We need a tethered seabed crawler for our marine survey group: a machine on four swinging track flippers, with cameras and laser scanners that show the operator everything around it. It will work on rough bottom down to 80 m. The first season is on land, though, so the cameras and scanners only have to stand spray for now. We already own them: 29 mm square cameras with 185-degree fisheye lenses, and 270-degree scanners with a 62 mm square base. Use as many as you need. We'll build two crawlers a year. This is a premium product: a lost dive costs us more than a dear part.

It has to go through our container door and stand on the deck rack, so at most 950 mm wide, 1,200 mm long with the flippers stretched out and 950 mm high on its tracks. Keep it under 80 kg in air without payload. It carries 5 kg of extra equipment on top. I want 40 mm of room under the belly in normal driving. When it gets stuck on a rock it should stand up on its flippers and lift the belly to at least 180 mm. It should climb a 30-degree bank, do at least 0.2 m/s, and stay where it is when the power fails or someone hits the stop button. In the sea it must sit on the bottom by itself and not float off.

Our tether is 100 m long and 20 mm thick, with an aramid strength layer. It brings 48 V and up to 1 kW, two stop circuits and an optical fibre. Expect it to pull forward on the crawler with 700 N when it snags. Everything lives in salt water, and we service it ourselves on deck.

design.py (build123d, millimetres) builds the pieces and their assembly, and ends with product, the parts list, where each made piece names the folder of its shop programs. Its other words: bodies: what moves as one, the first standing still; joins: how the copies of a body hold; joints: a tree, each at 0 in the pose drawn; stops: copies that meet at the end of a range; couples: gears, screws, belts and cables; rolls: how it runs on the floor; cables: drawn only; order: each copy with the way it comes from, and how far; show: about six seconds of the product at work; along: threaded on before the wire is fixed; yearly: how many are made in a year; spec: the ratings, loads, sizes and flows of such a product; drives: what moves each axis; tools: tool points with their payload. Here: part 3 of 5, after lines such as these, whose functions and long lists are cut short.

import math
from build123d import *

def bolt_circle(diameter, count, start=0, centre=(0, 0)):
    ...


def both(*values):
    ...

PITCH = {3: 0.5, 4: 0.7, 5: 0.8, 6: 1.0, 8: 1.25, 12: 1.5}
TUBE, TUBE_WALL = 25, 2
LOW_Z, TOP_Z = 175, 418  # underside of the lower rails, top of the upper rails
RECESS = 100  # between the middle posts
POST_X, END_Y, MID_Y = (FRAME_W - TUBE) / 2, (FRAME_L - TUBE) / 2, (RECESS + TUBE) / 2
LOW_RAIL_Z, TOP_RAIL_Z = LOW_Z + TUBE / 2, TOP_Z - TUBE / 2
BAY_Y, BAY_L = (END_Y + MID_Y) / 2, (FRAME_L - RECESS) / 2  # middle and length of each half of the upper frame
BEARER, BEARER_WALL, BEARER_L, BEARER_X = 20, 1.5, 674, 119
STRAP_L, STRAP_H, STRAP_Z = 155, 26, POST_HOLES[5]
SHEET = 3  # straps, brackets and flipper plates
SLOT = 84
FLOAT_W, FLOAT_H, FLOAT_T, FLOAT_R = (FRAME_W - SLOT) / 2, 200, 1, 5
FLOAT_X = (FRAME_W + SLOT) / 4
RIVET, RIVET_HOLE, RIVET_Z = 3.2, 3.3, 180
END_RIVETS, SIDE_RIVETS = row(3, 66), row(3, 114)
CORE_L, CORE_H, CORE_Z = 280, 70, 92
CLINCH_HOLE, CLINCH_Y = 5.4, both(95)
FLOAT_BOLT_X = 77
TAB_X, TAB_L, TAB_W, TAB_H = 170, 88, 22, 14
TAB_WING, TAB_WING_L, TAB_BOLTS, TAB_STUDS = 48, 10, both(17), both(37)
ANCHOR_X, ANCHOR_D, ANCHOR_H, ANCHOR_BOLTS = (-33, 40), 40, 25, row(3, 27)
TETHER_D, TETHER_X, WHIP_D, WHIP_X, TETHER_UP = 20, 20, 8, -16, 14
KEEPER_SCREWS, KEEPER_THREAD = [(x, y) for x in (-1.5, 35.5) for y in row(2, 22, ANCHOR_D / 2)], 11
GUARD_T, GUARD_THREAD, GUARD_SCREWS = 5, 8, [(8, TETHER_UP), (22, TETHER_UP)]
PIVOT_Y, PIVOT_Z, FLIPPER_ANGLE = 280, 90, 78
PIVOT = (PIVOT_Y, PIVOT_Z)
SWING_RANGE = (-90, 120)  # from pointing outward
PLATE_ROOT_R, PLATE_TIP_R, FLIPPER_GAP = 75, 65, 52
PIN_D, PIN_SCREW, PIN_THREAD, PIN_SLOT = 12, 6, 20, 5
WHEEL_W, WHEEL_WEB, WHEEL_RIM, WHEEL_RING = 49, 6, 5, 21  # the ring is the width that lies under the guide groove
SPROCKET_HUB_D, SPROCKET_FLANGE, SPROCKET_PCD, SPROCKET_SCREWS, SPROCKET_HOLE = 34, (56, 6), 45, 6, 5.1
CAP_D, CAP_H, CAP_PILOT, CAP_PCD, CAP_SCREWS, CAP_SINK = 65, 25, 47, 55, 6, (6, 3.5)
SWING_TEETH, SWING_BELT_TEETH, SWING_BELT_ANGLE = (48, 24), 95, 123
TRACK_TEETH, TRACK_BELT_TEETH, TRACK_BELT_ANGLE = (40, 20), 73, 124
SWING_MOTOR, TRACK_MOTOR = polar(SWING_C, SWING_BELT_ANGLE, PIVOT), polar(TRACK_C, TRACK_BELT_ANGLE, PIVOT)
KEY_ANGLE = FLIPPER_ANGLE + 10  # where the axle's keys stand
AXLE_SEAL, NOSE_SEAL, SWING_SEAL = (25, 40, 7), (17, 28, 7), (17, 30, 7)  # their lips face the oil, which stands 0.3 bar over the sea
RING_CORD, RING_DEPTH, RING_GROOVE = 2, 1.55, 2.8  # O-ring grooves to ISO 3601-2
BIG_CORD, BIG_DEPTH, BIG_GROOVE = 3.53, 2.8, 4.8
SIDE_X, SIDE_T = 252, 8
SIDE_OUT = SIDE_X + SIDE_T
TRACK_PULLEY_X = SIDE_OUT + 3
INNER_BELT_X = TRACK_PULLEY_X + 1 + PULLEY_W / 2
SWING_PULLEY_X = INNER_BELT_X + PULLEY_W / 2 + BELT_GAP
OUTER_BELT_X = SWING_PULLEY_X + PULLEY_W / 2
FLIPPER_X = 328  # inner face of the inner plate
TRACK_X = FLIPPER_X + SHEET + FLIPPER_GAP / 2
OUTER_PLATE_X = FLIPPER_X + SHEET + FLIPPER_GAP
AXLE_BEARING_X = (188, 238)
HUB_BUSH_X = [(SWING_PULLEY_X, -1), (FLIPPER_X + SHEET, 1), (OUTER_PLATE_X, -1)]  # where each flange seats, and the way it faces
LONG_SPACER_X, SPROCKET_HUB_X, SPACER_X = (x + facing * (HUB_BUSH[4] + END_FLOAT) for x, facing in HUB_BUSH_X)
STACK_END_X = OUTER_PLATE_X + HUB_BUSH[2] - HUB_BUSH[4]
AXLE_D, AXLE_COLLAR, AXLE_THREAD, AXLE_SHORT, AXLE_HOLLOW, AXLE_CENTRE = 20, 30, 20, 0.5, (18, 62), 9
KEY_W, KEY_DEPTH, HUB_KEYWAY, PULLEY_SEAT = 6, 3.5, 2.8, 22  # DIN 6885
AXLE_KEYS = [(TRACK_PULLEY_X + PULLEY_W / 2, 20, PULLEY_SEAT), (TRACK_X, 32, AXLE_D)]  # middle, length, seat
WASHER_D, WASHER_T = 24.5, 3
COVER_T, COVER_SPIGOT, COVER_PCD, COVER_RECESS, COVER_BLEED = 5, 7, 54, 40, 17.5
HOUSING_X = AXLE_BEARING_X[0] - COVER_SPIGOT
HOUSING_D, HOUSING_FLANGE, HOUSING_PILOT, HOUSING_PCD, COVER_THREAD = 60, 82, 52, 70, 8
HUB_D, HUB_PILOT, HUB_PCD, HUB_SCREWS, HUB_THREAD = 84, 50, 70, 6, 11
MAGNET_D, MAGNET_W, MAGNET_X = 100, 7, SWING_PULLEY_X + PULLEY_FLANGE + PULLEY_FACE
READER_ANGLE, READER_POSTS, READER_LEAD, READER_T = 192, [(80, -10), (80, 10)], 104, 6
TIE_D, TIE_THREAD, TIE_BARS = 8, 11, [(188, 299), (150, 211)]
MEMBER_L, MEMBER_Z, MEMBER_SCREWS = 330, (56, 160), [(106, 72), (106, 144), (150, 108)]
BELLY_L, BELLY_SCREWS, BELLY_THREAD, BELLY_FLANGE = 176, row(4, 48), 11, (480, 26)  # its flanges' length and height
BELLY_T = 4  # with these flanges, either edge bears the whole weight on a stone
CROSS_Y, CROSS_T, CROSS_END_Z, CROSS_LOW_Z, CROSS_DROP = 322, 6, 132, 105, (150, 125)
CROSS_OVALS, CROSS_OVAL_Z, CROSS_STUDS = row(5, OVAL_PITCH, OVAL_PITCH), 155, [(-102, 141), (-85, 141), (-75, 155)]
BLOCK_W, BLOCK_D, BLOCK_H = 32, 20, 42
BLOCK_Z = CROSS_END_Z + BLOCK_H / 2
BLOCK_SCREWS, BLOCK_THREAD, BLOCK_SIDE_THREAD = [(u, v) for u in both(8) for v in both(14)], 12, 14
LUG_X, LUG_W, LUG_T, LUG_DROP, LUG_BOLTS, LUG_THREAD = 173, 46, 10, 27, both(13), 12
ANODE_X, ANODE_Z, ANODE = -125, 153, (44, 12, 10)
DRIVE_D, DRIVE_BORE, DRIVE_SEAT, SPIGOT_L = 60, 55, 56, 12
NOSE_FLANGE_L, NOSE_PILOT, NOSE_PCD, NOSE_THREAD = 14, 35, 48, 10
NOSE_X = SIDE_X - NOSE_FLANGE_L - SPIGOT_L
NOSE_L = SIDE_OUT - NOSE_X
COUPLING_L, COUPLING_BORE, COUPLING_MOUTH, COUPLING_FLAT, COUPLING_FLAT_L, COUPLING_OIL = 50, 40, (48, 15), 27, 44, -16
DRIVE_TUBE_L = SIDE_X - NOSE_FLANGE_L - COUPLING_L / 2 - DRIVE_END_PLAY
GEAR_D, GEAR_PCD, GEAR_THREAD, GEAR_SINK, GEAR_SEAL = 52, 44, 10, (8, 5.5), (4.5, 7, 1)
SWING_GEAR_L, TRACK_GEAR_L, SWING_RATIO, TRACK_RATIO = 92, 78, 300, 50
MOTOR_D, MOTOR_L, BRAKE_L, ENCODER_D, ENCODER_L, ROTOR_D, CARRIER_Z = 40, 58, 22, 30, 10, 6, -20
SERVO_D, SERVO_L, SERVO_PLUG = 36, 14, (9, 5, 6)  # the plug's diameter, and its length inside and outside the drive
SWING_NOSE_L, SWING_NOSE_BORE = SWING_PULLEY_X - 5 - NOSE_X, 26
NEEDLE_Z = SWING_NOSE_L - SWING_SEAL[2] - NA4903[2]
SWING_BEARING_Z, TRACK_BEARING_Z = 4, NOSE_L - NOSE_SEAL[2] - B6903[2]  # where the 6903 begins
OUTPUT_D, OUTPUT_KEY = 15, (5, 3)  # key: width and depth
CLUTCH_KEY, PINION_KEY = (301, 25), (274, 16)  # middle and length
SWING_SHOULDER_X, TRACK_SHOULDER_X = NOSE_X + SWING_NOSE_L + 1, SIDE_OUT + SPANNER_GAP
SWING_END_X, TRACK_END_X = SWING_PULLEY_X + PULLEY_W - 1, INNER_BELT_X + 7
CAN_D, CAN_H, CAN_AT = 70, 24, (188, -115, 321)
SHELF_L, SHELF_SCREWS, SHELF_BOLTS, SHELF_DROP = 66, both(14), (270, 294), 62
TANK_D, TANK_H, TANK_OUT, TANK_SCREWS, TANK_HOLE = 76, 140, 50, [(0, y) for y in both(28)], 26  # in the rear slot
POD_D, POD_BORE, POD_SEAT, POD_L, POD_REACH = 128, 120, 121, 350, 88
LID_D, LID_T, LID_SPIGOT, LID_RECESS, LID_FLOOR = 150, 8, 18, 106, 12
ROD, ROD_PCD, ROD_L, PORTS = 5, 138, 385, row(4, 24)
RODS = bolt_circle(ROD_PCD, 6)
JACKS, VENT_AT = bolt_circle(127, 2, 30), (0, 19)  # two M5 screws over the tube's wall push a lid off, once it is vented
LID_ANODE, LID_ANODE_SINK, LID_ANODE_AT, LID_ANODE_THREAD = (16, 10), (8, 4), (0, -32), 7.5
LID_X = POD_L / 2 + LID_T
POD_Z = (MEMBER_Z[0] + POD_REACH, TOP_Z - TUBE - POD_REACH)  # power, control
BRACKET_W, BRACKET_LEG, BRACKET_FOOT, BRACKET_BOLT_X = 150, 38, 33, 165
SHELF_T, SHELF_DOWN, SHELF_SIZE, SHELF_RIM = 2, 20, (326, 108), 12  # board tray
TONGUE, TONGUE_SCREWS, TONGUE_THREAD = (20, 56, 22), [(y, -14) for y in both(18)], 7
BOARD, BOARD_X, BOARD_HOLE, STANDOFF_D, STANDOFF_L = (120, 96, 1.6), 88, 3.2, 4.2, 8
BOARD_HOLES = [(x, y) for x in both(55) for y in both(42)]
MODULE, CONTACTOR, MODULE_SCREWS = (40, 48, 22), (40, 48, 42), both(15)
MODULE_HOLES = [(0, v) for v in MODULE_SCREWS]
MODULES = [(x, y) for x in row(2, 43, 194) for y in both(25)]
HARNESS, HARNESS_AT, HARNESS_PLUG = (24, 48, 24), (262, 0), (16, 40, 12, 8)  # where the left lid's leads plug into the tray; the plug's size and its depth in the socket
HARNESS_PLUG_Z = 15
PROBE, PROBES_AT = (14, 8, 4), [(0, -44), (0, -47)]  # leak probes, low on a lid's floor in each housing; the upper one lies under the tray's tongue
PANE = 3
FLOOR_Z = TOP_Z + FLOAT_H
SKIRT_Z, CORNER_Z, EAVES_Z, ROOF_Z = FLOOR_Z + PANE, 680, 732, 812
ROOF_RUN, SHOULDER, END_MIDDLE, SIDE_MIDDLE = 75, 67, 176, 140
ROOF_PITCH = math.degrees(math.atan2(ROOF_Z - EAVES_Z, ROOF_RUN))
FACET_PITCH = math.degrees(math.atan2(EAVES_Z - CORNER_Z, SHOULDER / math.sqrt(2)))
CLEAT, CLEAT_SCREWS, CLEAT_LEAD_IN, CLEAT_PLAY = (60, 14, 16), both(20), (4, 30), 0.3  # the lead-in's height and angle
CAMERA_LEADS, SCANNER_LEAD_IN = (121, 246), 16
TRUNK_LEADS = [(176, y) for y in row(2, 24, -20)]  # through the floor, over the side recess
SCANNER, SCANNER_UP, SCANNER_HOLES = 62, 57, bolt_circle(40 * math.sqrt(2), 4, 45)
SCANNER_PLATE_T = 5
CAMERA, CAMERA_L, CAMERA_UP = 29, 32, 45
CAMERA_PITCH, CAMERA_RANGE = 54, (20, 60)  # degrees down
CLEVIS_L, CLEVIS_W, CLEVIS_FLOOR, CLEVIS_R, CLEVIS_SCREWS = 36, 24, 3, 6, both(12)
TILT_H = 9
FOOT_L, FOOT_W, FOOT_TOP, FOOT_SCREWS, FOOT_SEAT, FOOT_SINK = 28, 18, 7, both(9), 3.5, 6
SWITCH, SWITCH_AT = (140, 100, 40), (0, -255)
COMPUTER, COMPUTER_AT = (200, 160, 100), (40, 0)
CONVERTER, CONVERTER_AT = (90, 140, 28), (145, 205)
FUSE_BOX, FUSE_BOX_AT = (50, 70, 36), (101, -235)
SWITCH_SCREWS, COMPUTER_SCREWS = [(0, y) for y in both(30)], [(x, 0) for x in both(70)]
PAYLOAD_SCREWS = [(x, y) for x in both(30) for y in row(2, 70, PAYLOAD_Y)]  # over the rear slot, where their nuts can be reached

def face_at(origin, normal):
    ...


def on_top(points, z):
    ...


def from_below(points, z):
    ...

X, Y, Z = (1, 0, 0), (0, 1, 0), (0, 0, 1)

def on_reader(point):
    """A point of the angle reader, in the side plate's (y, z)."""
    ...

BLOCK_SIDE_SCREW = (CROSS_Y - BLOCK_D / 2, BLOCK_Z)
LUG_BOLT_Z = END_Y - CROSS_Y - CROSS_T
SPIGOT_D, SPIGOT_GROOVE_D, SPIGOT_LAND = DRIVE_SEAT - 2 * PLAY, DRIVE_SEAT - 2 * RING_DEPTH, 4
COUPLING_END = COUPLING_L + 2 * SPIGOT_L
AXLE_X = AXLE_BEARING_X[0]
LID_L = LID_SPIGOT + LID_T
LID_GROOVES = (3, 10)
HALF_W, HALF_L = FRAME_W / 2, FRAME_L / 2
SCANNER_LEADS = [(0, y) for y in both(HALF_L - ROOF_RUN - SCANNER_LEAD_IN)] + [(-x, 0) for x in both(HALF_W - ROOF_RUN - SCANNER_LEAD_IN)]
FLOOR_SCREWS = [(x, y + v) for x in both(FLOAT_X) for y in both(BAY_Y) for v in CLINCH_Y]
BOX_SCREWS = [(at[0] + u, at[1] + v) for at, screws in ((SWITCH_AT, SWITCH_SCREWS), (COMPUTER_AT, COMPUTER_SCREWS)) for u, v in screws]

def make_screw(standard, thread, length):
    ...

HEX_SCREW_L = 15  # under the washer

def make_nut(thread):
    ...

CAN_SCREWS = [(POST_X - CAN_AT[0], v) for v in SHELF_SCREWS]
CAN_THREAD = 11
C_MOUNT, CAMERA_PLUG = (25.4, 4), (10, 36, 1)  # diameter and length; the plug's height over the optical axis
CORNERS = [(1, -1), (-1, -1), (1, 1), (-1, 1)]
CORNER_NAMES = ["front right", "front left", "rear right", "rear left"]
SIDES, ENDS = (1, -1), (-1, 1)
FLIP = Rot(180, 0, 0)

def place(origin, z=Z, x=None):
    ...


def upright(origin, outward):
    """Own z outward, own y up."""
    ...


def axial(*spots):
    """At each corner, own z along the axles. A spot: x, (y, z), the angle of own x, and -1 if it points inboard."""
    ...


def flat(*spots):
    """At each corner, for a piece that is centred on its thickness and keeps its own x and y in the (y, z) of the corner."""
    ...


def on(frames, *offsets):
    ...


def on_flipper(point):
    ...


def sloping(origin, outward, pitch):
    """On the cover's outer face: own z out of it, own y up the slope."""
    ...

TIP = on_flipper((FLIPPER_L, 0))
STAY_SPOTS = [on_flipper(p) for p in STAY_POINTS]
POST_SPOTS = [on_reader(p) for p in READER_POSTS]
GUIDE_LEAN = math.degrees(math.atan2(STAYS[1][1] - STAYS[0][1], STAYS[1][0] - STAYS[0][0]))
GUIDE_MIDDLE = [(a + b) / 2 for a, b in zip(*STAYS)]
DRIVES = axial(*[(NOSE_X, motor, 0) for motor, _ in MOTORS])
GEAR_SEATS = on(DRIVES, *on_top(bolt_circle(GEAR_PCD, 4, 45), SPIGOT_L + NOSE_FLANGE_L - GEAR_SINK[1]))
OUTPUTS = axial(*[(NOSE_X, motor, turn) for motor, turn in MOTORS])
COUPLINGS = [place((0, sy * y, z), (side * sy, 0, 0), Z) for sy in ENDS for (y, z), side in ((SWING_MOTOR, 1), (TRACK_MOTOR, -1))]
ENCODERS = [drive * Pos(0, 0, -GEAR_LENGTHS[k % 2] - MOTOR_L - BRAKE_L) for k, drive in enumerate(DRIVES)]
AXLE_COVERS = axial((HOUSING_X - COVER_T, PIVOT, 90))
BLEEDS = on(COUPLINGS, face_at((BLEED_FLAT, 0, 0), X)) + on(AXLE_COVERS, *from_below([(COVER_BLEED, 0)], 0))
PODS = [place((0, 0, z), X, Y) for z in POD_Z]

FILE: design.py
LIDS = [upright((sx * LID_X, 0, z), (sx, 0, 0)) for z in POD_Z for sx in SIDES]
TRAYS = [place((LID_X - LID_FLOOR, 0, z - SHELF_DOWN), Z, (-1, 0, 0)) for z in POD_Z]
BRACKETS = [place((sx * LID_X, 0, z), (0, 0, up), (sx, 0, 0)) for z, up in zip(POD_Z, (-1, 1)) for sx in SIDES]
FLOATS = [place((sx * FLOAT_X, sy * BAY_Y, TOP_Z), Z, (sx, 0, 0)) for sx, sy in CORNERS]
CROSSES = [upright((0, sy * CROSS_Y, LOW_Z), (0, sy, 0)) for sy in ENDS]
BLOCKS = [place((sx * (SIDE_X - BLOCK_W / 2), sy * CROSS_Y, BLOCK_Z), (0, sy, 0), (sx, 0, 0)) for sx, sy in CORNERS]
LUGS = on(CROSSES, *[(x, 0, CROSS_T) for x in both(LUG_X)])
TABS = [upright((sx * TAB_X, sy * (HALF_L + FLOAT_T), TOP_RAIL_Z), (0, sy, 0)) for sx, sy in CORNERS]
ANCHOR = Pos(0, -HALF_L, TOP_Z)
GUARD_AT = ANCHOR * place((ANCHOR_X[0] - GUARD_T, 0, 0), X, Y)
SHELF = Pos(POST_X, -MID_Y - TUBE / 2, CAN_AT[2])
OIL_BRACKET = Pos(0, MID_Y + TUBE / 2, TOP_Z)
TANK = OIL_BRACKET * Pos(0, TANK_OUT, 0)
MANIFOLDS = [Pos(*CAN_AT) * place((-CAN_D / 2, 0, CAN_H / 2), (-1, 0, 0), Z), TANK * place((0, 0, 0), (0, 0, -1), X)]
COVER_SIDES = [((0, -HALF_L), (0, -1, 0)), ((0, HALF_L), Y), ((HALF_W, 0), X), ((-HALF_W, 0), (-1, 0, 0))]
SKIRTS = [upright((*p, SKIRT_Z), out) for p, out in COVER_SIDES]
ROOFS = [sloping((*p, EAVES_Z), out, ROOF_PITCH) for p, out in COVER_SIDES]
FACETS = [sloping((sx * HALF_W, sy * HALF_L, CORNER_Z), (sx, sy, 0), FACET_PITCH) for sx, sy in CORNERS]
SCANNERS = on(ROOFS, (0, SCANNER_UP, 0))
CLEVISES = on(FACETS, Pos(0, CAMERA_UP, 0) * Rot(0, 0, -90))
TILTS = on(CLEVISES, Pos(0, 0, TILT_H) * Rot(0, CAMERA_PITCH - FACET_PITCH, 0))
CAMERAS = on(TILTS, (0, 0, FOOT_TOP))
INSIDE_OUT = Rot(0, 180, 0)
BOARD_Z = STANDOFF_L - SHELF_T
CORNER_LEADS = [(sx * CAMERA_LEADS[0], sy * CAMERA_LEADS[1], ROOF_Z) for sx, sy in CORNERS]


def port(lid, k):
    """A housing's socket, turned as its plug's lead leaves: the outer ones of the power housing fore and aft, the others up or down."""
    outer = k in (0, len(PORTS) - 1)
    turn = (180 * (k == 0) if outer else -90) if lid < 2 else -90 if outer or lid == 3 else 90
    return LIDS[lid] * Pos(PORTS[k], 0, 0) * Rot(0, 0, turn)


INLET, FIBRE, SPARE = (0, 1), (2, 2), (3, 2)  # lid and port
LID_PORTS = [port(lid, k) for lid in range(len(LIDS)) for k in range(len(PORTS)) if (lid, k) not in (INLET, FIBRE, SPARE)]
TUBE_PORTS = on(COUPLINGS, place((0, COUPLING_FLAT, 0), Y, Z))
NIPPLES = on(COUPLINGS, face_at((0, COUPLING_FLAT, COUPLING_OIL), Y))
TRAY_PLUGS = on(TRAYS, (HARNESS_AT[0] + HARNESS[0] / 2, HARNESS_AT[1], HARNESS_PLUG_Z))
TRAY_UNITS = MODULES[:3] + [HARNESS_AT]
INNER_SKIN_Y = RECESS / 2 - FLOAT_T


def in_corner(origin, along, up):
    return place(origin, Vector(along).cross(Vector(up)), along)


def gussets(sx, sy):
    """At the corner post and the middle post under the side rail, and at the corner post under and over the cross rails."""
    side, end, top = sx * (HALF_W - SHEET / 2), sy * (HALF_L - SHEET / 2), TOP_Z - TUBE
    return [in_corner((side, sy * y, top), (0, toward * sy, 0), (0, 0, -1)) for y, toward in ((HALF_L - TUBE, -1), (MID_Y + TUBE / 2, 1))] + [
        in_corner((sx * (HALF_W - TUBE), end, z), (-sx, 0, 0), (0, 0, up)) for z, up in ((top, -1), (LOW_Z + TUBE, 1))]


AT = {
    "Corner post": [Pos(sx * POST_X, sy * END_Y, LOW_Z) for sx, sy in CORNERS],
    "Middle post": [place((sx * POST_X, sy * MID_Y, LOW_Z + TUBE), Z, (sx, 0, 0)) for sx, sy in CORNERS],
    "Lower side rail": [Pos(sx * POST_X, 0, LOW_RAIL_Z) for sx in SIDES],
    "Upper side rail": [Pos(sx * POST_X, sy * BAY_Y, TOP_RAIL_Z) for sx, sy in CORNERS],
    "Lower cross rail": [Pos(0, sy * END_Y, LOW_RAIL_Z) for sy in ENDS],
    "Upper cross rail": [place((0, y, TOP_RAIL_Z), Z, (side, 0, 0)) for y, side in zip(both(END_Y, MID_Y), (1, -1, -1, 1))],
    "Bearer": [Pos(sx * BEARER_X, 0, TOP_Z - TUBE - BEARER / 2) for sx in SIDES],
    "Gusset": [at for sx, sy in CORNERS for at in gussets(sx, sy)],
    "Strap": [upright((sx * HALF_W, 0, STRAP_Z), (sx, 0, 0)) for sx in SIDES],
    "Strap bolt": axial((HALF_W + SHEET, (MID_Y, STRAP_Z), 0)),
    "Strap sleeve": axial((HALF_W - TUBE, (MID_Y, STRAP_Z), 0, -1)),
    "Strap nut": axial((HALF_W - TUBE, (MID_Y, STRAP_Z), 0, -1)),
    "Tether block": [ANCHOR],
    "Tether block bolt": on([ANCHOR], *[face_at((x, 0, -TUBE / 2), (0, -1, 0)) for x in ANCHOR_BOLTS]),
    "Tether termination": on([ANCHOR], face_at((TETHER_X, ANCHOR_D, TETHER_UP), (0, -1, 0))),
    "Tether keeper": on([ANCHOR], (0, 0, ANCHOR_H)),
    "Keeper screw": on([ANCHOR], *on_top(KEEPER_SCREWS, ANCHOR_H + SHEET)),
    "Tether guard": [GUARD_AT],
    "Guard screw": on([GUARD_AT], *from_below(GUARD_SCREWS, 0)),
    "Compensator shelf": [SHELF],
    "Shelf bolt": on([SHELF], *[face_at((0, -SHEET, z - CAN_AT[2]), (0, -1, 0)) for z in SHELF_BOLTS]),
    "Shelf nut": on([SHELF], *[face_at((0, TUBE, z - CAN_AT[2]), Y) for z in SHELF_BOLTS]),
    "Compensator": [Pos(*CAN_AT)],
    "Oil manifold": MANIFOLDS,
    "Compensator screw": on([Pos(*CAN_AT)], *from_below(CAN_SCREWS, -SHEET)) + on([TANK], *from_below(TANK_SCREWS, -SHEET)),
    "Oil bracket": [OIL_BRACKET],
    "Oil bracket bolt": on([OIL_BRACKET], *[face_at((x, SHEET, -TUBE / 2), Y) for x in ANCHOR_BOLTS[::2]]),
    "Oil bracket nut": on([OIL_BRACKET], *[face_at((x, -TUBE, -TUBE / 2), (0, -1, 0)) for x in ANCHOR_BOLTS[::2]]),
    "Motor compensator": [TANK],

    "Float hood": FLOATS,
    "Float tray": FLOATS,
    "Front float wall": flat((HALF_W - FLOAT_T / 2, (BAY_Y, TOP_Z), 0))[:2],
    "Outer float wall": flat((HALF_W - FLOAT_T / 2, (BAY_Y, TOP_Z), 0))[2:],
    "Inner float wall": flat((SLOT / 2 + FLOAT_T / 2, (BAY_Y, TOP_Z), 0)),
    "Float core": on(FLOATS, (0, 0, CORE_Z)),
    "Hood rivet": on(FLOATS, *[face_at((x, end * (BAY_L / 2 + FLOAT_T), RIVET_Z), (0, end, 0)) for end in ENDS for x in END_RIVETS]),
    "Wall rivet": on(FLOATS, *[face_at((side * FLOAT_W / 2, y, RIVET_Z), (side, 0, 0)) for side in SIDES for y in SIDE_RIVETS]),
    "Clinch nut": on(FLOATS, *from_below([(0, y) for y in CLINCH_Y], FLOAT_H - FLOAT_T)),
    "Body tab": TABS,
    "Tab screw": on(TABS, *[(0, y, TAB_H) for y in TAB_STUDS]),
    "Tab bolt": on(TABS, *[(x, 0, SHEET) for x in TAB_BOLTS]),
    "Float bolt": [face_at((sx * FLOAT_BOLT_X, sy * (HALF_L + FLOAT_T), TOP_RAIL_Z), (0, sy, 0)) for sx, sy in CORNERS],
    "Recess screw": [face_at((sx * x, sy * INNER_SKIN_Y, TOP_RAIL_Z), (0, -sy, 0)) for sx, sy in CORNERS for x in (FLOAT_BOLT_X, TAB_X + TAB_BOLTS[1])],

    "Belly plate": [Pos(0, 0, MEMBER_Z[0] - BELLY_T)],
    "Belly screw": from_below([(sx * (SIDE_X - SIDE_T / 2), y) for sx in SIDES for y in BELLY_SCREWS], MEMBER_Z[0] - BELLY_T),
    "Side member": [upright((sx * (SIDE_X - SIDE_T / 2), 0, MEMBER_Z[0]), (sx, 0, 0)) for sx in SIDES],
    "Side plate": flat((SIDE_X + SIDE_T / 2, PIVOT, 0)),
    "Side plate screw": axial(*[(SIDE_OUT, p, 0) for p in MEMBER_SCREWS]),
    "Cross member": CROSSES,
    "Corner block": BLOCKS,
    "Cross member screw": on(BLOCKS, *on_top(BLOCK_SCREWS, CROSS_T)),
    "Corner block screw": axial((SIDE_OUT, BLOCK_SIDE_SCREW, 0)),
    "Frame lug": LUGS,
    "Lug screw": on(LUGS, *[face_at((x, TUBE, LUG_BOLT_Z), Y) for x in LUG_BOLTS]),
    "Lug bolt": on(LUGS, (0, -LUG_DROP, LUG_T)),
    "Lug nut": on(LUGS, *from_below([(0, -LUG_DROP)], -CROSS_T)),
    "Anode": on(CROSSES, (ANODE_X, ANODE_Z - LOW_Z, CROSS_T)),
    "Anode bolt": on(CROSSES, (ANODE_X, ANODE_Z - LOW_Z, CROSS_T + ANODE[2])),
    "Equipment screw": on(CROSSES, *[(x, z - LOW_Z, CROSS_T) for x, z in CROSS_STUDS]),
    "Tie bar": [face_at((-SIDE_X, sy * y, z), X) for sy in ENDS for y, z in TIE_BARS],
    "Tie bar screw": axial(*[(SIDE_OUT, p, 0) for p in TIE_BARS]),

    "Swing nose": DRIVES[::2],
    "Drive nose": DRIVES[1::2],
    "Nose screw": on(DRIVES, *on_top(bolt_circle(NOSE_PCD, 4), NOSE_L)),
    "Nose O-ring": on(DRIVES, (0, 0, SPIGOT_LAND + RING_GROOVE / 2)),
    "Swing seal": on(DRIVES[::2], (0, 0, SWING_NOSE_L - SWING_SEAL[2])),

    "Nose seal": on(DRIVES[1::2], (0, 0, NOSE_L - NOSE_SEAL[2])),
    **{f"Nose bearing {ring} ring": [drive * Pos(0, 0, (SWING_BEARING_Z, TRACK_BEARING_Z)[k % 2]) for k, drive in enumerate(DRIVES)] for ring in ("inner", "outer")},
    **{f"Needle bearing {ring} ring": on(DRIVES[::2], (0, 0, NEEDLE_Z)) for ring in ("inner", "outer")},
    "Gearhead screw seal": GEAR_SEATS,
    "Gearhead screw": on(GEAR_SEATS, (0, 0, GEAR_SEAL[2])),
    "Drive tube": on(DRIVES, (0, 0, SPIGOT_L - DRIVE_TUBE_L)),
    "Tube coupling": on(COUPLINGS, (0, 0, -COUPLING_END / 2)),
    "Coupling O-ring": on(COUPLINGS, *[(0, 0, z) for z in both(COUPLING_END / 2 - SPIGOT_LAND - RING_GROOVE / 2)]),
    "Tube socket": TUBE_PORTS,
    "Tube plug": TUBE_PORTS,
    "Hose nipple": NIPPLES,
    "Bleed seal": BLEEDS,
    "Bleed screw": on(BLEEDS, (0, 0, GEAR_SEAL[2])),
    "Motor plug": on(ENCODERS, *from_below([(0, 0)], -ENCODER_L - SERVO_L)),
    "Swing gearhead": DRIVES[::2],
    "Swing stator": DRIVES[::2],
    "Swing brake": DRIVES[::2],
    "Swing encoder": ENCODERS[::2],
    "Swing servo drive": on(ENCODERS[::2], (0, 0, -ENCODER_L)),
    "Swing rotor": DRIVES[::2],
    "Swing output shaft": OUTPUTS[::2],
    "Track gearhead": DRIVES[1::2],
    "Track stator": DRIVES[1::2],
    "Track brake": DRIVES[1::2],
    "Track encoder": ENCODERS[1::2],
    "Track servo drive": on(ENCODERS[1::2], (0, 0, -ENCODER_L)),
    "Track rotor": DRIVES[1::2],
    "Track output shaft": OUTPUTS[1::2],
    "Clutch key": on(OUTPUTS[::2], (OUTPUT_D / 2 - OUTPUT_KEY[1], 0, CLUTCH_KEY[0] - NOSE_X)),
    "Pinion key": on(OUTPUTS[1::2], (OUTPUT_D / 2 - OUTPUT_KEY[1], 0, PINION_KEY[0] - NOSE_X)),
    "Slip clutch": on(OUTPUTS[::2], (0, 0, SWING_SHOULDER_X - NOSE_X)),
    "Swing pinion": on(OUTPUTS[::2], (0, 0, SWING_PULLEY_X - NOSE_X)),
    "Track pinion": on(OUTPUTS[1::2], (0, 0, TRACK_SHOULDER_X - NOSE_X)),
    "Pinion washer": axial((SWING_END_X, SWING_MOTOR, 0), (TRACK_END_X, TRACK_MOTOR, 0)),
    "Pinion screw": axial((SWING_END_X + 2, SWING_MOTOR, 0), (TRACK_END_X + 2, TRACK_MOTOR, 0)),
    "Swing belt": axial((OUTER_BELT_X, PIVOT, SWING_BELT_ANGLE)),
    "Track drive belt": axial((INNER_BELT_X, PIVOT, TRACK_BELT_ANGLE)),

    "Axle housing": axial((HOUSING_X, PIVOT, 0)),
    "Axle housing screw": axial(*[(SIDE_OUT, p, 0) for p in bolt_circle(HOUSING_PCD, 4, 45, PIVOT)]),
    "Axle cover": AXLE_COVERS,
    "Axle nipple": on(AXLE_COVERS, *from_below([(0, 0)], 0)),
    "Axle cover O-ring": axial((HOUSING_X + 2 + RING_GROOVE / 2, PIVOT, 0)),
    "Axle cover screw": axial(*[(HOUSING_X - COVER_T, p, 0, -1) for p in bolt_circle(COVER_PCD, 4, 0, PIVOT)]),
    "Axle seal": axial((SIDE_OUT - AXLE_SEAL[2], PIVOT, 0)),
    "Axle bearing inner ring": axial(*[(x, PIVOT, 0) for x in AXLE_BEARING_X]),
    "Axle bearing outer ring": axial(*[(x, PIVOT, 0) for x in AXLE_BEARING_X]),
    "Axle": axial((AXLE_X, PIVOT, KEY_ANGLE)),
    "Pulley key": on(axial((AXLE_KEYS[0][0], PIVOT, KEY_ANGLE)), (PULLEY_SEAT / 2 - KEY_DEPTH, 0, 0)),
    "Sprocket key": on(axial((AXLE_KEYS[1][0], PIVOT, KEY_ANGLE)), (AXLE_D / 2 - KEY_DEPTH, 0, 0)),
    "Track pulley": axial((TRACK_PULLEY_X, PIVOT, KEY_ANGLE)),
    "Spacer": axial((SPACER_X, PIVOT, 0)),
    "Long spacer": axial((LONG_SPACER_X, PIVOT, 0)),
    "Hub bush": axial(*[(x, PIVOT, 0, facing) for x, facing in HUB_BUSH_X]),
    "Sprocket hub": axial((SPROCKET_HUB_X, PIVOT, KEY_ANGLE)),
    "Sprocket screw": on(axial((TRACK_X, PIVOT, KEY_ANGLE)), *on_top(bolt_circle(SPROCKET_PCD, SPROCKET_SCREWS, 30), WHEEL_WEB / 2)),
    "Sprocket": axial((TRACK_X - WHEEL_W / 2, PIVOT, KEY_ANGLE)),
    "End washer": axial((STACK_END_X, PIVOT, 0)),
    "Axle screw": axial((STACK_END_X + WASHER_T, PIVOT, 0)),
    "Swing pulley": axial((SWING_PULLEY_X, PIVOT, FLIPPER_ANGLE)),
    "Magnet ring": axial((MAGNET_X, PIVOT, 0)),
    "Angle reader": axial((SIDE_OUT + FLIPPER_GAP, PIVOT, READER_ANGLE)),
    "Lead bush": axial((SIDE_OUT, on_reader((READER_LEAD, 0)), 0)),
    "Reader post": axial(*[(SIDE_OUT, p, 0) for p in POST_SPOTS]),
    "Reader post screw": axial(*[(SIDE_X, p, 0, -1) for p in POST_SPOTS]),
    "Reader screw": axial(*[(SIDE_OUT + FLIPPER_GAP + READER_T, p, 0) for p in POST_SPOTS]),
    "Inner flipper plate": axial((FLIPPER_X, PIVOT, FLIPPER_ANGLE)),
    "Outer flipper plate": axial((OUTER_PLATE_X, PIVOT, FLIPPER_ANGLE)),
    "Flange screw": axial(*[(FLIPPER_X + SHEET, p, 0) for p in bolt_circle(HUB_PCD, HUB_SCREWS, FLIPPER_ANGLE, PIVOT)]),
    "Stay": axial(*[(FLIPPER_X + SHEET, p, 0) for p in STAY_SPOTS]),
    "Inner stay screw": axial(*[(FLIPPER_X, p, 0, -1) for p in STAY_SPOTS]),
    "Outer stay screw": axial(*[(OUTER_PLATE_X + SHEET, p, 0) for p in STAY_SPOTS]),
    "Track guide": flat(*[(TRACK_X, on_flipper((GUIDE_MIDDLE[0], side * GUIDE_MIDDLE[1])), FLIPPER_ANGLE + side * GUIDE_LEAN + 90 * (1 - side)) for side in SIDES]),
    "Idler pin": axial((FLIPPER_X + SHEET, TIP, 0)),
    "Inner pin screw": axial((FLIPPER_X, TIP, 0, -1)),
    "Outer pin screw": axial((OUTER_PLATE_X + SHEET, TIP, 0)),
    "Idler": axial((TRACK_X - WHEEL_W / 2, TIP, 0)),
    "Idler bush": axial(*[(TRACK_X + side * WHEEL_W / 2, TIP, 0, side) for side in SIDES]),
    "Track": flat((TRACK_X, PIVOT, FLIPPER_ANGLE)),
    "Track carcass": flat((TRACK_X, PIVOT, FLIPPER_ANGLE)),
    "Front hub cap": axial((OUTER_PLATE_X, PIVOT, FLIPPER_ANGLE))[:2],
    "Rear hub cap": axial((OUTER_PLATE_X, PIVOT, FLIPPER_ANGLE))[2:],
    "Hub cap screw": axial(*[(OUTER_PLATE_X + SHEET + CAP_H - CAP_SINK[1], p, 0) for p in bolt_circle(CAP_PCD, CAP_SCREWS, FLIPPER_ANGLE, PIVOT)]),

    "Housing tube": on(PODS, (0, 0, -POD_L / 2)),
    "Housing lid": on(LIDS, (0, 0, -LID_L)),
    "Lid O-ring": on(LIDS, *[(0, 0, z + BIG_GROOVE / 2 - LID_L) for z in LID_GROOVES]),
    "Tie rod": on(PODS, *on_top(RODS, ROD_L / 2)),
    "Tie rod nut": [lid * Pos(x, y, SHEET * (y * up > 1)) for lid, up in zip(LIDS, (-1, -1, 1, 1)) for x, y in RODS],
    "Housing bracket": BRACKETS,
    "Lower bracket bolt": on(BRACKETS[:2], *[(BRACKET_BOLT_X - LID_X, y, POD_REACH + BELLY_T) for y in both(MID_Y)]),
    "Upper bracket bolt": on(BRACKETS[2:], *from_below([(BRACKET_BOLT_X - LID_X, y) for y in both(MID_Y)], POD_REACH - SHEET)),
    "Bracket nut": on(BRACKETS[:2], *from_below([(BRACKET_BOLT_X - LID_X, y) for y in both(MID_Y)], POD_REACH - SHEET)),
    "Lid socket": LID_PORTS,
    "Lid plug": LID_PORTS,
    "Inlet socket": [port(*INLET)],
    "Inlet plug": [port(*INLET)],
    "Fibre socket": [port(*FIBRE)],
    "Fibre plug": [port(*FIBRE)],
    "Blanking plug": [port(*SPARE)],
    "Vent seal": on(LIDS, (*VENT_AT, 0)),
    "Vent screw": on(LIDS, (*VENT_AT, GEAR_SEAL[2])),
    "Lid anode": on(LIDS, (*LID_ANODE_AT, 0)),
    "Lid anode screw": on(LIDS, (*LID_ANODE_AT, LID_ANODE[1] - LID_ANODE_SINK[1])),
    "Board tray": TRAYS,
    "Tray screw": on(TRAYS, *[face_at((SHELF_T, y, z), X) for y, z in TONGUE_SCREWS]),
    "Standoff": on(TRAYS, *[(BOARD_X + x, y, -SHELF_T) for x, y in BOARD_HOLES]),
    "Board screw": on(TRAYS, *[(BOARD_X + x, y, BOARD_Z + BOARD[2]) for x, y in BOARD_HOLES]),
    "Power board": on(TRAYS[:1], (BOARD_X, 0, BOARD_Z)),
    "Controller board": on(TRAYS[1:], (BOARD_X, 0, BOARD_Z)),
    "Contactor": on(TRAYS[:1], *on_top(MODULES[:2], 0)),
    "Shunt regulator": on(TRAYS[:1], (*MODULES[2], 0)),
    "Serial server": on(TRAYS[1:], (*MODULES[0], 0)),
    "Inertial unit": on(TRAYS[1:], (*MODULES[1], 0)),
    "Fibre converter": on(TRAYS[1:], (*MODULES[2], 0)),
    "Tray socket": on(TRAYS, (*HARNESS_AT, 0)),
    "Tray plug": TRAY_PLUGS,
    "Leak probe": [lid * at for lid, at in zip(LIDS[1:], from_below(PROBES_AT, -LID_FLOOR))],
    "Module screw": on(TRAYS, *from_below([(x, y + v) for x, y in TRAY_UNITS for v in MODULE_SCREWS], -SHELF_T)),

    "Cover floor": [Pos(0, 0, FLOOR_Z)],
    "Floor grommet": from_below(TRUNK_LEADS, FLOOR_Z),
    "Floor screw": [Pos(x, y, SKIRT_Z) for x, y in FLOOR_SCREWS],
    "Cleat": on(SKIRTS, (0, 0, -PANE - CLEAT_PLAY)),
    "Skirt screw": on(SKIRTS, *[(x, CLEAT[2] / 2, 0) for x in CLEAT_SCREWS]),
    "End skirt": SKIRTS[:2],
    "Side skirt": SKIRTS[2:],
    "End wing": [place((sx * END_MIDDLE / 2, sy * (HALF_L - PANE / 2), SKIRT_Z), (0, -sx, 0), (sx, 0, 0)) for sx, sy in CORNERS],
    "Side wing": flat((HALF_W - PANE / 2, (SIDE_MIDDLE / 2, SKIRT_Z), 0)),
    "End roof": on(ROOFS[:2], INSIDE_OUT),
    "Side roof": on(ROOFS[2:], INSIDE_OUT),
    "Corner facet": on(FACETS, INSIDE_OUT),
    "Top pane": [Pos(0, 0, ROOF_Z) * INSIDE_OUT],
    "Grommet": [Pos(*p) for p in CORNER_LEADS],
    "Scanner grommet": [Pos(x, y, ROOF_Z) for x, y in SCANNER_LEADS],
    "Scanner plate": on(SCANNERS, (0, 0, 0), Pos(0, 0, -PANE) * FLIP),
    "Laser scanner": on(SCANNERS, (0, 0, SCANNER_PLATE_T)),
    "Scanner screw": on(SCANNERS, *from_below(SCANNER_HOLES, -PANE - SCANNER_PLATE_T)),
    "Camera clevis": CLEVISES,
    "Clevis screw": on(CLEVISES, *from_below([(x, 0) for x in CLEVIS_SCREWS], -PANE)),
    "Tilt bolt": on(CLEVISES, face_at((0, CLEVIS_W / 2, TILT_H), Y)),
    "Tilt nut": on(CLEVISES, face_at((0, -CLEVIS_W / 2, TILT_H), (0, -1, 0))),
    "Camera foot": TILTS,
    "Camera screw": on(TILTS, *from_below([(x, 0) for x in FOOT_SCREWS], FOOT_SEAT)),
    "Camera": CAMERAS,
    "Fisheye lens": on(CAMERAS, face_at((CAMERA_L / 2, 0, CAMERA / 2), X)),
    "Camera plug": on(CAMERAS, face_at((-CAMERA_L / 2, 0, CAMERA / 2 + CAMERA_PLUG[2]), (-1, 0, 0))),
    "Network switch": [Pos(*SWITCH_AT, SKIRT_Z)],
    "Image computer": [Pos(*COMPUTER_AT, SKIRT_Z)],
    "Sensor supply": [Pos(*CONVERTER_AT, SKIRT_Z)],
    "Fuse box": [Pos(*FUSE_BOX_AT, SKIRT_Z)],
    "Box screw": from_below(BOX_SCREWS, FLOOR_Z),
    "Payload screw": [Pos(x, y, SKIRT_Z) for x, y in PAYLOAD_SCREWS],
    "Payload nut": from_below(PAYLOAD_SCREWS, FLOOR_Z),
}
AT["Frame sleeve"] = [at for name in ("Shelf nut", "Lug screw", "Tether block bolt", "Oil bracket nut") for at in AT[name]]
AT["Tapped sleeve"] = [at * Pos(0, 0, -grip - TUBE_WALL) * FLIP for name, grip in (
    ("Tab bolt", SHEET + FLOAT_T), ("Float bolt", FLOAT_T), ("Recess screw", FLOAT_T), ("Upper bracket bolt", SHEET)) for at in AT[name]]

# Screws and nuts, all stainless A4. Nuts have a nylon insert; screws in tapped metal take threadlocker, except at the clear panes.
SCREWS = {
    "Strap bolt": ("ISO7380", 6, 35), "Tether block bolt": ("ISO7380", 5, 35), "Guard screw": ("ISO7380", 4, 12),
    "Shelf bolt": ("ISO7380", 5, 35), "Compensator screw": ("ISO7380", 4, 12), "Tab screw": ("ISO7380", 5, 10),
    "Tab bolt": ("ISO7380", 5, 16), "Float bolt": ("ISO7380", 5, 12), "Belly screw": ("ISO7380", 4, 12),
    "Side plate screw": ("ISO7380", 6, 16), "Cross member screw": ("ISO7380", 5, 16), "Corner block screw": ("ISO7380", 6, 20),
    "Lug screw": ("ISO7380", 5, 35), "Lug bolt": ("ISO7380", 6, 25), "Anode bolt": ("ISO7380", 4, 16),
    "Tie bar screw": ("ISO7380", 5, 16), "Sprocket screw": ("ISO7380", 5, 12), "Gearhead screw": ("ISO4762", 4, 30),
    "Pinion screw": ("ISO7380", 6, 12), "Axle housing screw": ("ISO7380", 6, 16), "Axle cover screw": ("ISO4762", 3, 12),
    "Axle screw": ("ISO7380", 8, 20), "Reader post screw": ("ISO7380", 4, 16), "Reader screw": ("ISO7380", 4, 12),
    "Flange screw": ("ISO7380", 6, 12), "Inner stay screw": ("ISO7380", 4, 12), "Outer stay screw": ("ISO7380", 4, 12),
    "Inner pin screw": ("ISO7380", PIN_SCREW, 20), "Outer pin screw": ("ISO7380", PIN_SCREW, 20), "Hub cap screw": ("ISO4762", 3, 25),
    "Lower bracket bolt": ("ISO7380", 5, 16), "Oil bracket bolt": ("ISO7380", 5, 35), "Tray screw": ("ISO4762", 4, 8),
    "Board screw": ("ISO7380", 3, 6), "Keeper screw": ("ISO7380", 4, 12), "Module screw": ("ISO7380", 3, 8),
    "Floor screw": ("ISO7380", 4, 8), "Skirt screw": ("ISO7380", 4, 12), "Scanner screw": ("ISO7380", 3, 20),
    "Clevis screw": ("ISO7380", 3, 6), "Tilt bolt": ("ISO7380", 4, 30), "Camera screw": ("ISO7380", 3, 8), "Box screw": ("ISO7380", 4, 10),
    "Bleed screw": ("ISO4762", 4, 6), "Vent screw": ("ISO4762", 4, 8), "Lid anode screw": ("ISO7380", 4, 12), "Equipment screw": ("ISO7380", 4, 8),
    "Payload screw": ("ISO7380", 5, 12),
}
NUTS = {"Strap nut": 6, "Shelf nut": 5, "Oil bracket nut": 5, "Lug nut": 6, "Tie rod nut": ROD, "Bracket nut": 5, "Tilt nut": 4, "Payload nut": 5}


def copies(name, piece=None):
    if piece is None:
        piece = make_screw(*SCREWS[name]) if name in SCREWS else make_nut(NUTS[name])
    return [at * piece for at in AT[name]]


# Pieces

YEARLY = 2
AL, SHEET_AL, TUBE_AL, STEEL = "aluminium 6061-T6", "aluminium 5052-H32", "aluminium 6063-T6", "stainless steel 316"
WHITE, BLACK, PALE = "#e8ebee paint", "#222325 anodised", "anodised aluminium"


def made(material, finish, *names):
    return {name: {"folder": name.lower().replace(" ", "_"), "material": material, "finish": finish} for name in names}


def bought(what, material, finish, grams, *names, **more):
    return {name: {"bought": what, "material": material, "finish": finish, "grams": grams, **more} for name in names}


def standard(what, *names):
    return {name: {"bought": what, "finish": "stainless steel"} for name in names}


def threads(diameter, points, start, end, male=False, pitch=None):
    return [{"male": male, "d": diameter, "pitch": pitch or PITCH[diameter], "from": [x, y, start], "to": [x, y, end]} for x, y in points]


SWING_UNIT, TRACK_UNIT = (f"planetary gearbox 52 mm, {ratio} to 1, on a brushless motor 48 V 90 W 3200 rpm for running in oil, with 0.4 N m spring brake, "
                          "encoder and built-on potted CAN servo drive with switchable bus resistor" for ratio in (SWING_RATIO, TRACK_RATIO))
CLUTCH_UNIT = "timing pulley HTD 8M, 24 teeth, 20 mm belt, on a sealed slip clutch set to 40 N m, bore 15, keyway"
NEEDLE_UNIT = "needle roller bearing NA4903, 17 x 30 x 13"
ANGLE_UNIT = "absolute magnetic encoder 5 V, 12 bit: potted reader and ring 100 x 84 x 7"
PORT_THREAD, DUPLEX = threads(12, [(0, 0)], 0, -10, True), "duplex stainless steel 1.4462"
CENTRE = [(0, 0)]
GEAR_THREADS = threads(4, bolt_circle(GEAR_PCD, 4, 45), 0, -GEAR_THREAD)
SWING_END, TRACK_END = (x - AXLE_SHORT - NOSE_X for x in (SWING_END_X, TRACK_END_X))

PIECES = {
    **made(TUBE_AL, "#d5dade paint", "Corner post", "Middle post", "Lower side rail", "Upper side rail", "Lower cross rail", "Upper cross rail", "Bearer"),
    **made(AL, "#d5dade paint", "Gusset", "Frame sleeve", "Strap sleeve", "Tapped sleeve"),
    **made(SHEET_AL, WHITE, "Float hood", "Front float wall", "Outer float wall", "Inner float wall"),
    **made(SHEET_AL, PALE, "Float tray", "Compensator shelf", "Oil bracket", "Housing bracket", "Board tray"),
    **made(SHEET_AL, BLACK, "Strap", "Tether guard", "Tether keeper", "Belly plate", "Scanner plate", "Inner flipper plate", "Outer flipper plate"),
    **made(AL, WHITE, "Body tab", "Housing tube"),
    **made(AL, BLACK, "Tether block", "Side plate", "Side member", "Cross member", "Corner block", "Frame lug", "Swing nose", "Drive nose", "Axle housing", "Axle cover", "Stay"),
    **made(AL, PALE, "Sprocket hub", "Tie bar", "Drive tube", "Tube coupling", "Housing lid", "Swing pulley", "Track pulley", "Camera clevis", "Camera foot"),
    "Reader post": {"folder": "stay", "material": AL, "finish": BLACK},
    "Front hub cap": {"folder": "hub_cap", "material": AL, "finish": BLACK},
    "Rear hub cap": {"folder": "hub_cap", "material": AL, "finish": PALE},
    **made(DUPLEX, "stainless steel", "Axle"),
    **made(STEEL, "stainless steel", "Spacer", "Long spacer", "End washer", "Idler pin"),
    **made("acetal (POM)", "black plastic", "Sprocket", "Idler"),
    **made("HDPE", "black plastic", "Track guide"),
    **made("rubber NR", "black rubber", "Track"),
    **made("foam", "#d9c9a0 plastic", "Float core"),
    **made("PC", "clear", "Cover floor", "Cleat", "End skirt", "Side skirt", "End wing", "Side wing", "End roof", "Side roof", "Corner facet", "Top pane"),
    **made("FR4", "green plastic", "Power board", "Controller board"),
    **{name: {"bought": f"{kind} M{thread}x{length}", "finish": "stainless steel"} for name, (kind, thread, length) in SCREWS.items()},
    **{name: {"bought": f"ISO10511 M{thread}", "finish": "stainless steel"} for name, thread in NUTS.items()},
    **standard(f"ROD M{ROD}x{ROD_L}", "Tie rod"),
    **standard("CLINCH M4", "Clinch nut"),
    **standard(f"STANDOFF M3x{STANDOFF_L}", "Standoff"),
    # All rolling bearings are open and run in compensated oil
    **standard("BEARING 6903", "Nose bearing inner ring", "Nose bearing outer ring"),
    **standard("BEARING 6005", "Axle bearing inner ring", "Axle bearing outer ring"),
    **bought(NEEDLE_UNIT, "bearing steel 100Cr6", "steel", 12, "Needle bearing inner ring"),
    **bought(NEEDLE_UNIT, "bearing steel 100Cr6", "steel", 25, "Needle bearing outer ring"),
    **bought("hexagon screw with captive washer, ISO 10644, M5 x 16", STEEL, "stainless steel", 4, "Nose screw", "Recess screw", "Upper bracket bolt",
             threads=threads(5, CENTRE, 0, -HEX_SCREW_L, True)),
    **bought("blind rivet 3.2 x 6, dome, aluminium, grip 1.5 to 3.5", "aluminium AlMg3.5", "aluminium", 0.3, "Hood rivet", "Wall rivet", set=True),
    **bought("O-ring 52 x 2 NBR", "rubber NBR", "black rubber", 0.6, "Nose O-ring", "Coupling O-ring"),
    **bought("O-ring 43 x 2 NBR", "rubber NBR", "black rubber", 0.5, "Axle cover O-ring"),
    **bought("O-ring 113.9 x 3.53 NBR", "rubber NBR", "black rubber", 4.4, "Lid O-ring"),
    **bought("rotary shaft seal 17 x 28 x 7, type AS, nbr", "rubber NBR", "black rubber", 6, "Nose seal"),
    **bought("rotary shaft seal 17 x 30 x 7, type AS, nbr", "rubber NBR", "black rubber", 7, "Swing seal"),
    **bought("rotary shaft seal 25 x 40 x 7, type AS, nbr", "rubber NBR", "black rubber", 12, "Axle seal"),
    **bought("bonded seal M4, 4.5 x 7 x 1, nitrile", STEEL, "stainless steel", 0.15, "Gearhead screw seal", "Bleed seal", "Vent seal"),
    **bought("slit rubber grommet for a 16 mm hole, 16 x 5, 3 mm panel", "rubber", "black rubber", 2, "Grommet", "Floor grommet", flexible=True),
    **bought("slit rubber grommet for a 16 mm hole, 16 x 9, 3 mm panel", "rubber", "black rubber", 1.8, "Scanner grommet", flexible=True),
    **bought("slit rubber grommet for a 28 mm hole, 28 x 5, 8 mm panel", "rubber", "black rubber", 9, "Lead bush", flexible=True),
    **bought("endless woven aramid band 780 x 36 x 1", "fabric", "black fabric", 28, "Track carcass"),
    **bought("parallel key DIN6885 A 5 x 5 x 25", STEEL, "stainless steel", 5, "Clutch key"),
    **bought("parallel key DIN6885 A 5 x 5 x 16", STEEL, "stainless steel", 3, "Pinion key"),
    **bought("parallel key DIN6885 A 6 x 6 x 20", STEEL, "stainless steel", 5, "Pulley key"),
    **bought("parallel key DIN6885 A 6 x 6 x 32", STEEL, "stainless steel", 9, "Sprocket key"),
    **bought("wide washer 6.4 x 28 x 2", STEEL, "blackened steel", 9, "Pinion washer"),
    **bought("flanged plain bush 12 x 14 x 12, flange 20, plastic, for use under water", "filled pps with solid lubricant", "dark grey plastic", 0.94, "Idler bush"),
    **bought("flanged plain bush 25 x 28 x 16.5, flange 35, plastic, for use under water", "filled pps with solid lubricant", "dark grey plastic", 4, "Hub bush"),
    **bought(SWING_UNIT, "steel", "steel", 720, "Swing gearhead", threads=GEAR_THREADS),
    **bought(SWING_UNIT, "steel", "blackened steel", 290, "Swing stator"),
    **bought(SWING_UNIT, "steel", "zinc steel", 110, "Swing brake"),
    **bought(SWING_UNIT, "PBT-GF30", "black plastic", 12, "Swing encoder"),
    **bought(SWING_UNIT, "epoxy", "#2b4f8a plastic", 30, "Swing servo drive"),
    **bought(SWING_UNIT, "steel", "steel", 110, "Swing rotor"),
    **bought(SWING_UNIT, DUPLEX, "stainless steel", 205, "Swing output shaft", threads=threads(6, CENTRE, SWING_END, SWING_END - 14)),
    **bought(TRACK_UNIT, "steel", "steel", 590, "Track gearhead", threads=GEAR_THREADS),
    **bought(TRACK_UNIT, "steel", "blackened steel", 290, "Track stator"),
    **bought(TRACK_UNIT, "PBT-GF30", "black plastic", 12, "Track encoder"),
    **bought(TRACK_UNIT, "steel", "zinc steel", 110, "Track brake"),
    **bought(TRACK_UNIT, "epoxy", "#2b4f8a plastic", 30, "Track servo drive"),
    **bought(TRACK_UNIT, "steel", "steel", 107, "Track rotor"),
    **bought(TRACK_UNIT, DUPLEX, "stainless steel", 155, "Track output shaft", threads=threads(6, CENTRE, TRACK_END, TRACK_END - 14)),
    **bought(CLUTCH_UNIT, AL, "aluminium", 90, "Swing pinion"),
    **bought(CLUTCH_UNIT, STEEL, "stainless steel", 225, "Slip clutch"),
    **bought("timing pulley HTD 8M, 20 teeth, 20 mm belt, bore 15, keyway", AL, "aluminium", 100, "Track pinion"),
    # A high-torque belt of this width is allowed 1400 N; the clutch slips at 1310
    **bought("timing belt round-tooth 8 mm, 20 wide, endless, 760 long, 95 teeth, high-torque with aramid cords", "rubber", "black rubber", 73, "Swing belt", flexible=True),
    **bought("timing belt round-tooth 8 mm, 20 wide, endless, 584 long, 73 teeth", "rubber", "black rubber", 56, "Track drive belt", flexible=True),
    **bought(ANGLE_UNIT, "ferrite-filled pps", "#3a3a3c plastic", 45, "Magnet ring"),
    **bought(ANGLE_UNIT, "PBT-GF30", "black plastic", 15, "Angle reader"),
    **bought("micro wet-mate bulkhead socket M12 x 1.5 with O-ring, 8 contacts, 300 V 5 A", STEEL, "stainless steel", 20, "Lid socket", "Tube socket", threads=PORT_THREAD),
    **bought("micro wet-mate angled cable plug, keyed, 8 contacts, 300 V 5 A", "rubber CR", "black rubber", 12, "Lid plug", "Tube plug"),
    **bought("wet-mate power bulkhead socket M12 x 1.5 with O-ring, 2 contacts, 300 V 25 A", STEEL, "stainless steel", 20, "Inlet socket", threads=PORT_THREAD),
    **bought("wet-mate angled power plug, keyed, 2 contacts, 300 V 25 A", "rubber CR", "black rubber", 12, "Inlet plug"),
    **bought("dry-mate optical bulkhead socket M12 x 1.5 with O-ring, one single-mode fibre, 100 bar", STEEL, "stainless steel", 20, "Fibre socket", threads=PORT_THREAD),
    **bought("dry-mate angled optical plug, keyed, one single-mode fibre", "rubber CR", "black rubber", 12, "Fibre plug"),
    **bought("blanking plug M12 x 1.5 with O-ring", STEEL, "stainless steel", 17, "Blanking plug", threads=PORT_THREAD),
    **bought("moulded termination for a 20 mm tether, aramid potted in a cone, 10 kN, with power, stop and fibre whips", "polyurethane", "black plastic", 260, "Tether termination"),
    **bought("motor lead plug, keyed, 6 pins", "PA6", "black plastic", 2, "Motor plug"),
    **bought("keyed socket with foot, 24 contacts, 10 A", "PA6", "#d8d8d0 plastic", 25, "Tray socket", threads=threads(3, MODULE_HOLES, 0, 8)),
    **bought("keyed plug with latch, 24 contacts, 10 A", "PA6", "#d8d8d0 plastic", 12, "Tray plug"),
    **bought("hose nipple M5 for 4 mm hose", STEEL, "stainless steel", 3, "Hose nipple", "Axle nipple", threads=threads(5, CENTRE, 0, -6, True)),
    **bought("diaphragm oil compensator 40 ml, 0.3 bar", "acetal (POM)", "#d5dde4 plastic", 110, "Compensator", threads=threads(4, CAN_SCREWS, 0, CAN_THREAD) + [
        {"male": False, "d": 16, "pitch": 1.5, "from": [-CAN_D / 2, 0, CAN_H / 2], "to": [5 - CAN_D / 2, 0, CAN_H / 2]}]),
    **bought("rolling-diaphragm oil compensator 300 ml, 0.3 bar", "acetal (POM)", "#d5dde4 plastic", 420, "Motor compensator",
             threads=threads(4, TANK_SCREWS, 0, CAN_THREAD) + threads(16, CENTRE, 0, 5, pitch=1.5)),
    **bought("oil manifold M16 x 1.5 with four barbs for 4 mm hose and a fill valve", STEEL, "stainless steel", 70, "Oil manifold", threads=threads(16, CENTRE, 0, -5, True, 1.5)),
    **bought("zinc anode 44 x 12 x 10", "zinc", "zinc", 35, "Anode"),
    **bought("zinc button anode 16 x 10", "zinc", "zinc", 12, "Lid anode"),
    **bought("sealed DC contactor 100 V 50 A, coil 24 V, with mirror contact", "PBT-GF30", "black plastic", 120, "Contactor", threads=threads(3, MODULE_HOLES, 0, 8)),
    **bought("shunt regulator 56 V, 400 W for 1 s", AL, "#2b4f8a paint", 58, "Shunt regulator", threads=threads(3, MODULE_HOLES, 0, 8)),
    **bought("serial server, 5 V UART to Ethernet, 12 V 1 W", "ABS", "#3a3a3c plastic", 30, "Serial server", threads=threads(3, MODULE_HOLES, 0, 8)),
    **bought("fibre to Ethernet converter with two copper ports, 12 V 3 W", AL, "aluminium", 50, "Fibre converter", threads=threads(3, MODULE_HOLES, 0, 8)),
    **bought("leak probe, two contacts under a sponge, self-adhesive", "PA6", "#c0281e plastic", 1, "Leak probe"),
    **bought("inertial measuring unit 5 V", AL, "#d8741e paint", 50, "Inertial unit", threads=threads(3, MODULE_HOLES, 0, 8)),
    **bought("Ethernet switch 12 V 22 W, 10 ports, four with PoE", "ABS", "white plastic", 280, "Network switch", threads=threads(4, SWITCH_SCREWS, 0, 8)),
    **bought("fuse box 12 V 15 A, six ways", "ABS", "white plastic", 60, "Fuse box"),
    **bought("fanless image computer 12 V 35 W", SHEET_AL, "#5b5a5e paint", 2700, "Image computer", threads=threads(4, COMPUTER_SCREWS, 0, 8)),
    **bought("enclosed converter 48 V to 12 V, 100 W", SHEET_AL, "#4a4d52 paint", 300, "Sensor supply"),
    **bought("laser scanner 270 degrees, 30 m, 12 V 8 W (Hokuyo UTM-30LX-EW)", "PC", "#17181b plastic", 210, "Laser scanner", threads=threads(3, SCANNER_HOLES, 0, 9)),
    **bought("industrial camera 29 x 29, C-mount, PoE 48 V 3 W", AL, "aluminium", 60, "Camera", threads=threads(3, [(x, 0) for x in FOOT_SCREWS], 0, 5.5) + [
        {"male": False, "d": C_MOUNT[0], "pitch": 0.794, "from": [CAMERA_L / 2, 0, CAMERA / 2], "to": [CAMERA_L / 2 - C_MOUNT[1] - 2, 0, CAMERA / 2]}]),
    **bought("fisheye lens 185 degrees, C-mount", AL, "#1b1d21 paint", 140, "Fisheye lens", threads=threads(C_MOUNT[0], CENTRE, 0, -C_MOUNT[1], True, 0.794)),
    **bought("camera cable plug, keyed, 12 pins", "brass C360", "nickel", 12, "Camera plug"),
}


def every(*names):
    return [f"{name}-{k + 1}" for name in names for k in range(len(AT[name]))]


def share(k, parts, *names):
    """The k-th of so many equal shares of each piece's copies."""
    return [copy for name in names for copy in every(name)[k * len(AT[name]) // parts:(k + 1) * len(AT[name]) // parts]]


def corner(k, *names):
    return share(k, len(CORNERS), *names)


def one(name, k):
    return f"{name}-{k + 1}"


def where(copy):
    name, _, number = copy.rpartition("-")
    return AT[name][int(number) - 1]


def spot(frame, point=(0, 0, 0)):
    return [round(v, 3) for v in (frame * Pos(*point)).position]


def way(frame, direction=Z):
    return [round(v, 5) + 0.0 for v in (frame * Pos(*direction)).position - frame.position]


def hub_cap(k):
    return every("Front hub cap", "Rear hub cap")[k]


def outer_wall(k):
    return every("Front float wall", "Outer float wall")[k]


def nearest(copy, others):
    return min(others, key=lambda other: (where(other).position - where(copy).position).length)


# Bodies, joints and drives

TILT_RANGE = [angle - CAMERA_PITCH for angle in CAMERA_RANGE]
BODIES, JOINTS, COUPLES, MOTOR_DRIVES, STOPS = {"chassis": []}, [], [], [], []

for k, (name, (sx, sy)) in enumerate(zip(CORNER_NAMES, CORNERS)):
    flipper, axle = f"{name} flipper", f"{name} axle"
    BODIES[flipper] = [hub_cap(k)] + corner(
        k, "Swing pulley", "Magnet ring", "Hub bush", "Inner flipper plate", "Outer flipper plate", "Flange screw", "Stay", "Inner stay screw",
        "Outer stay screw", "Track guide", "Idler pin", "Inner pin screw", "Outer pin screw", "Track", "Track carcass", "Hub cap screw")
    BODIES[axle] = corner(k, "Axle", "Axle bearing inner ring", "Pulley key", "Sprocket key", "Track pulley", "Spacer", "Long spacer",
                          "Sprocket hub", "Sprocket", "Sprocket screw", "End washer", "Axle screw")
    BODIES[f"{name} idler"] = corner(k, "Idler", "Idler bush")
    BODIES[f"{name} camera"] = corner(k, "Camera foot", "Camera screw", "Camera", "Fisheye lens", "Camera plug")
    pivot = [sx * TRACK_X, sy * PIVOT_Y, PIVOT_Z]
    JOINTS += [
        {"name": f"{name} swing", "type": "hinge", "on": "chassis", "moves": flipper, "at": pivot, "axis": [sy, 0, 0], "range": [a - FLIPPER_ANGLE for a in SWING_RANGE]},
        {"name": f"{name} track", "type": "hinge", "on": "chassis", "moves": axle, "at": pivot, "axis": [1, 0, 0]},
        {"name": f"{name} idler", "type": "hinge", "on": flipper, "moves": f"{name} idler", "at": [sx * TRACK_X, sy * TIP[0], TIP[1]], "axis": [1, 0, 0]},
        {"name": f"{name} camera tilt", "type": "hinge", "on": "chassis", "moves": f"{name} camera", "at": spot(TILTS[k]),
         "axis": way(CLEVISES[k], Y), "range": TILT_RANGE, "holds_by": [one("Camera clevis", k), one("Camera foot", k)]}]
    STOPS += [{"joint": f"{name} camera tilt", "at": angle, "between": [one("Camera foot", k), one("Camera clevis", k)]} for angle in TILT_RANGE]
    COUPLES.append({"follows": f"{name} idler", "drive": f"{name} track", "between": [one("Idler", k), one("Sprocket", k)], "belt": one("Track", k)})
    for stage, (kind, belt, ratio, axis) in enumerate((("Swing", "Swing belt", SWING_RATIO, [sy, 0, 0]), ("Track", "Track drive belt", TRACK_RATIO, [1, 0, 0]))):
        joint = f"{name} {kind.lower()}"
        BODIES[f"{joint} pinion"] = corner(k, f"{kind} output shaft", f"{kind} pinion", *(["Slip clutch", "Clutch key", "Needle bearing inner ring"], ["Pinion key"])[stage])
        BODIES[f"{joint} pinion"] += share(2 * k + stage, 8, "Nose bearing inner ring", "Pinion washer", "Pinion screw")
        BODIES[f"{joint} rotor"] = corner(k, f"{kind} rotor")
        JOINTS += [{"name": f"{joint} {part}", "type": "hinge", "on": "chassis", "moves": f"{joint} {part}", "at": spot(DRIVES[2 * k + stage]), "axis": axis} for part in ("pinion", "rotor")]
        COUPLES += [{"follows": f"{joint} pinion", "drive": joint, "between": [one(f"{kind} pinion", k), one(f"{kind} pulley", k)], "belt": one(belt, k), "ratio": 2},
                    {"follows": f"{joint} rotor", "drive": f"{joint} pinion", "ratio": ratio, "between": corner(k, f"{kind} rotor", f"{kind} output shaft"), "unit": True}]
    # The motor gives 0.27 N m at 3200 rpm. Swing: 600 to 1, held to 70 N m by the drive's current limit; the clutch slips at 80.
    # The brakes close without power: each track is then held with 40 N m, and each flipper up to its clutch's 80.
    MOTOR_DRIVES += [{"joint": f"{name} swing", "by": corner(k, "Swing stator", "Swing rotor"), "rated": 35, "peak": 70, "speed": 30, "brake": True},
                     {"joint": f"{name} track", "by": corner(k, "Track stator", "Track rotor"), "rated": 10, "peak": 20, "speed": 192, "brake": True}]

# Joins: the frame is TIG welded, the cover solvent cemented

JOINS = []
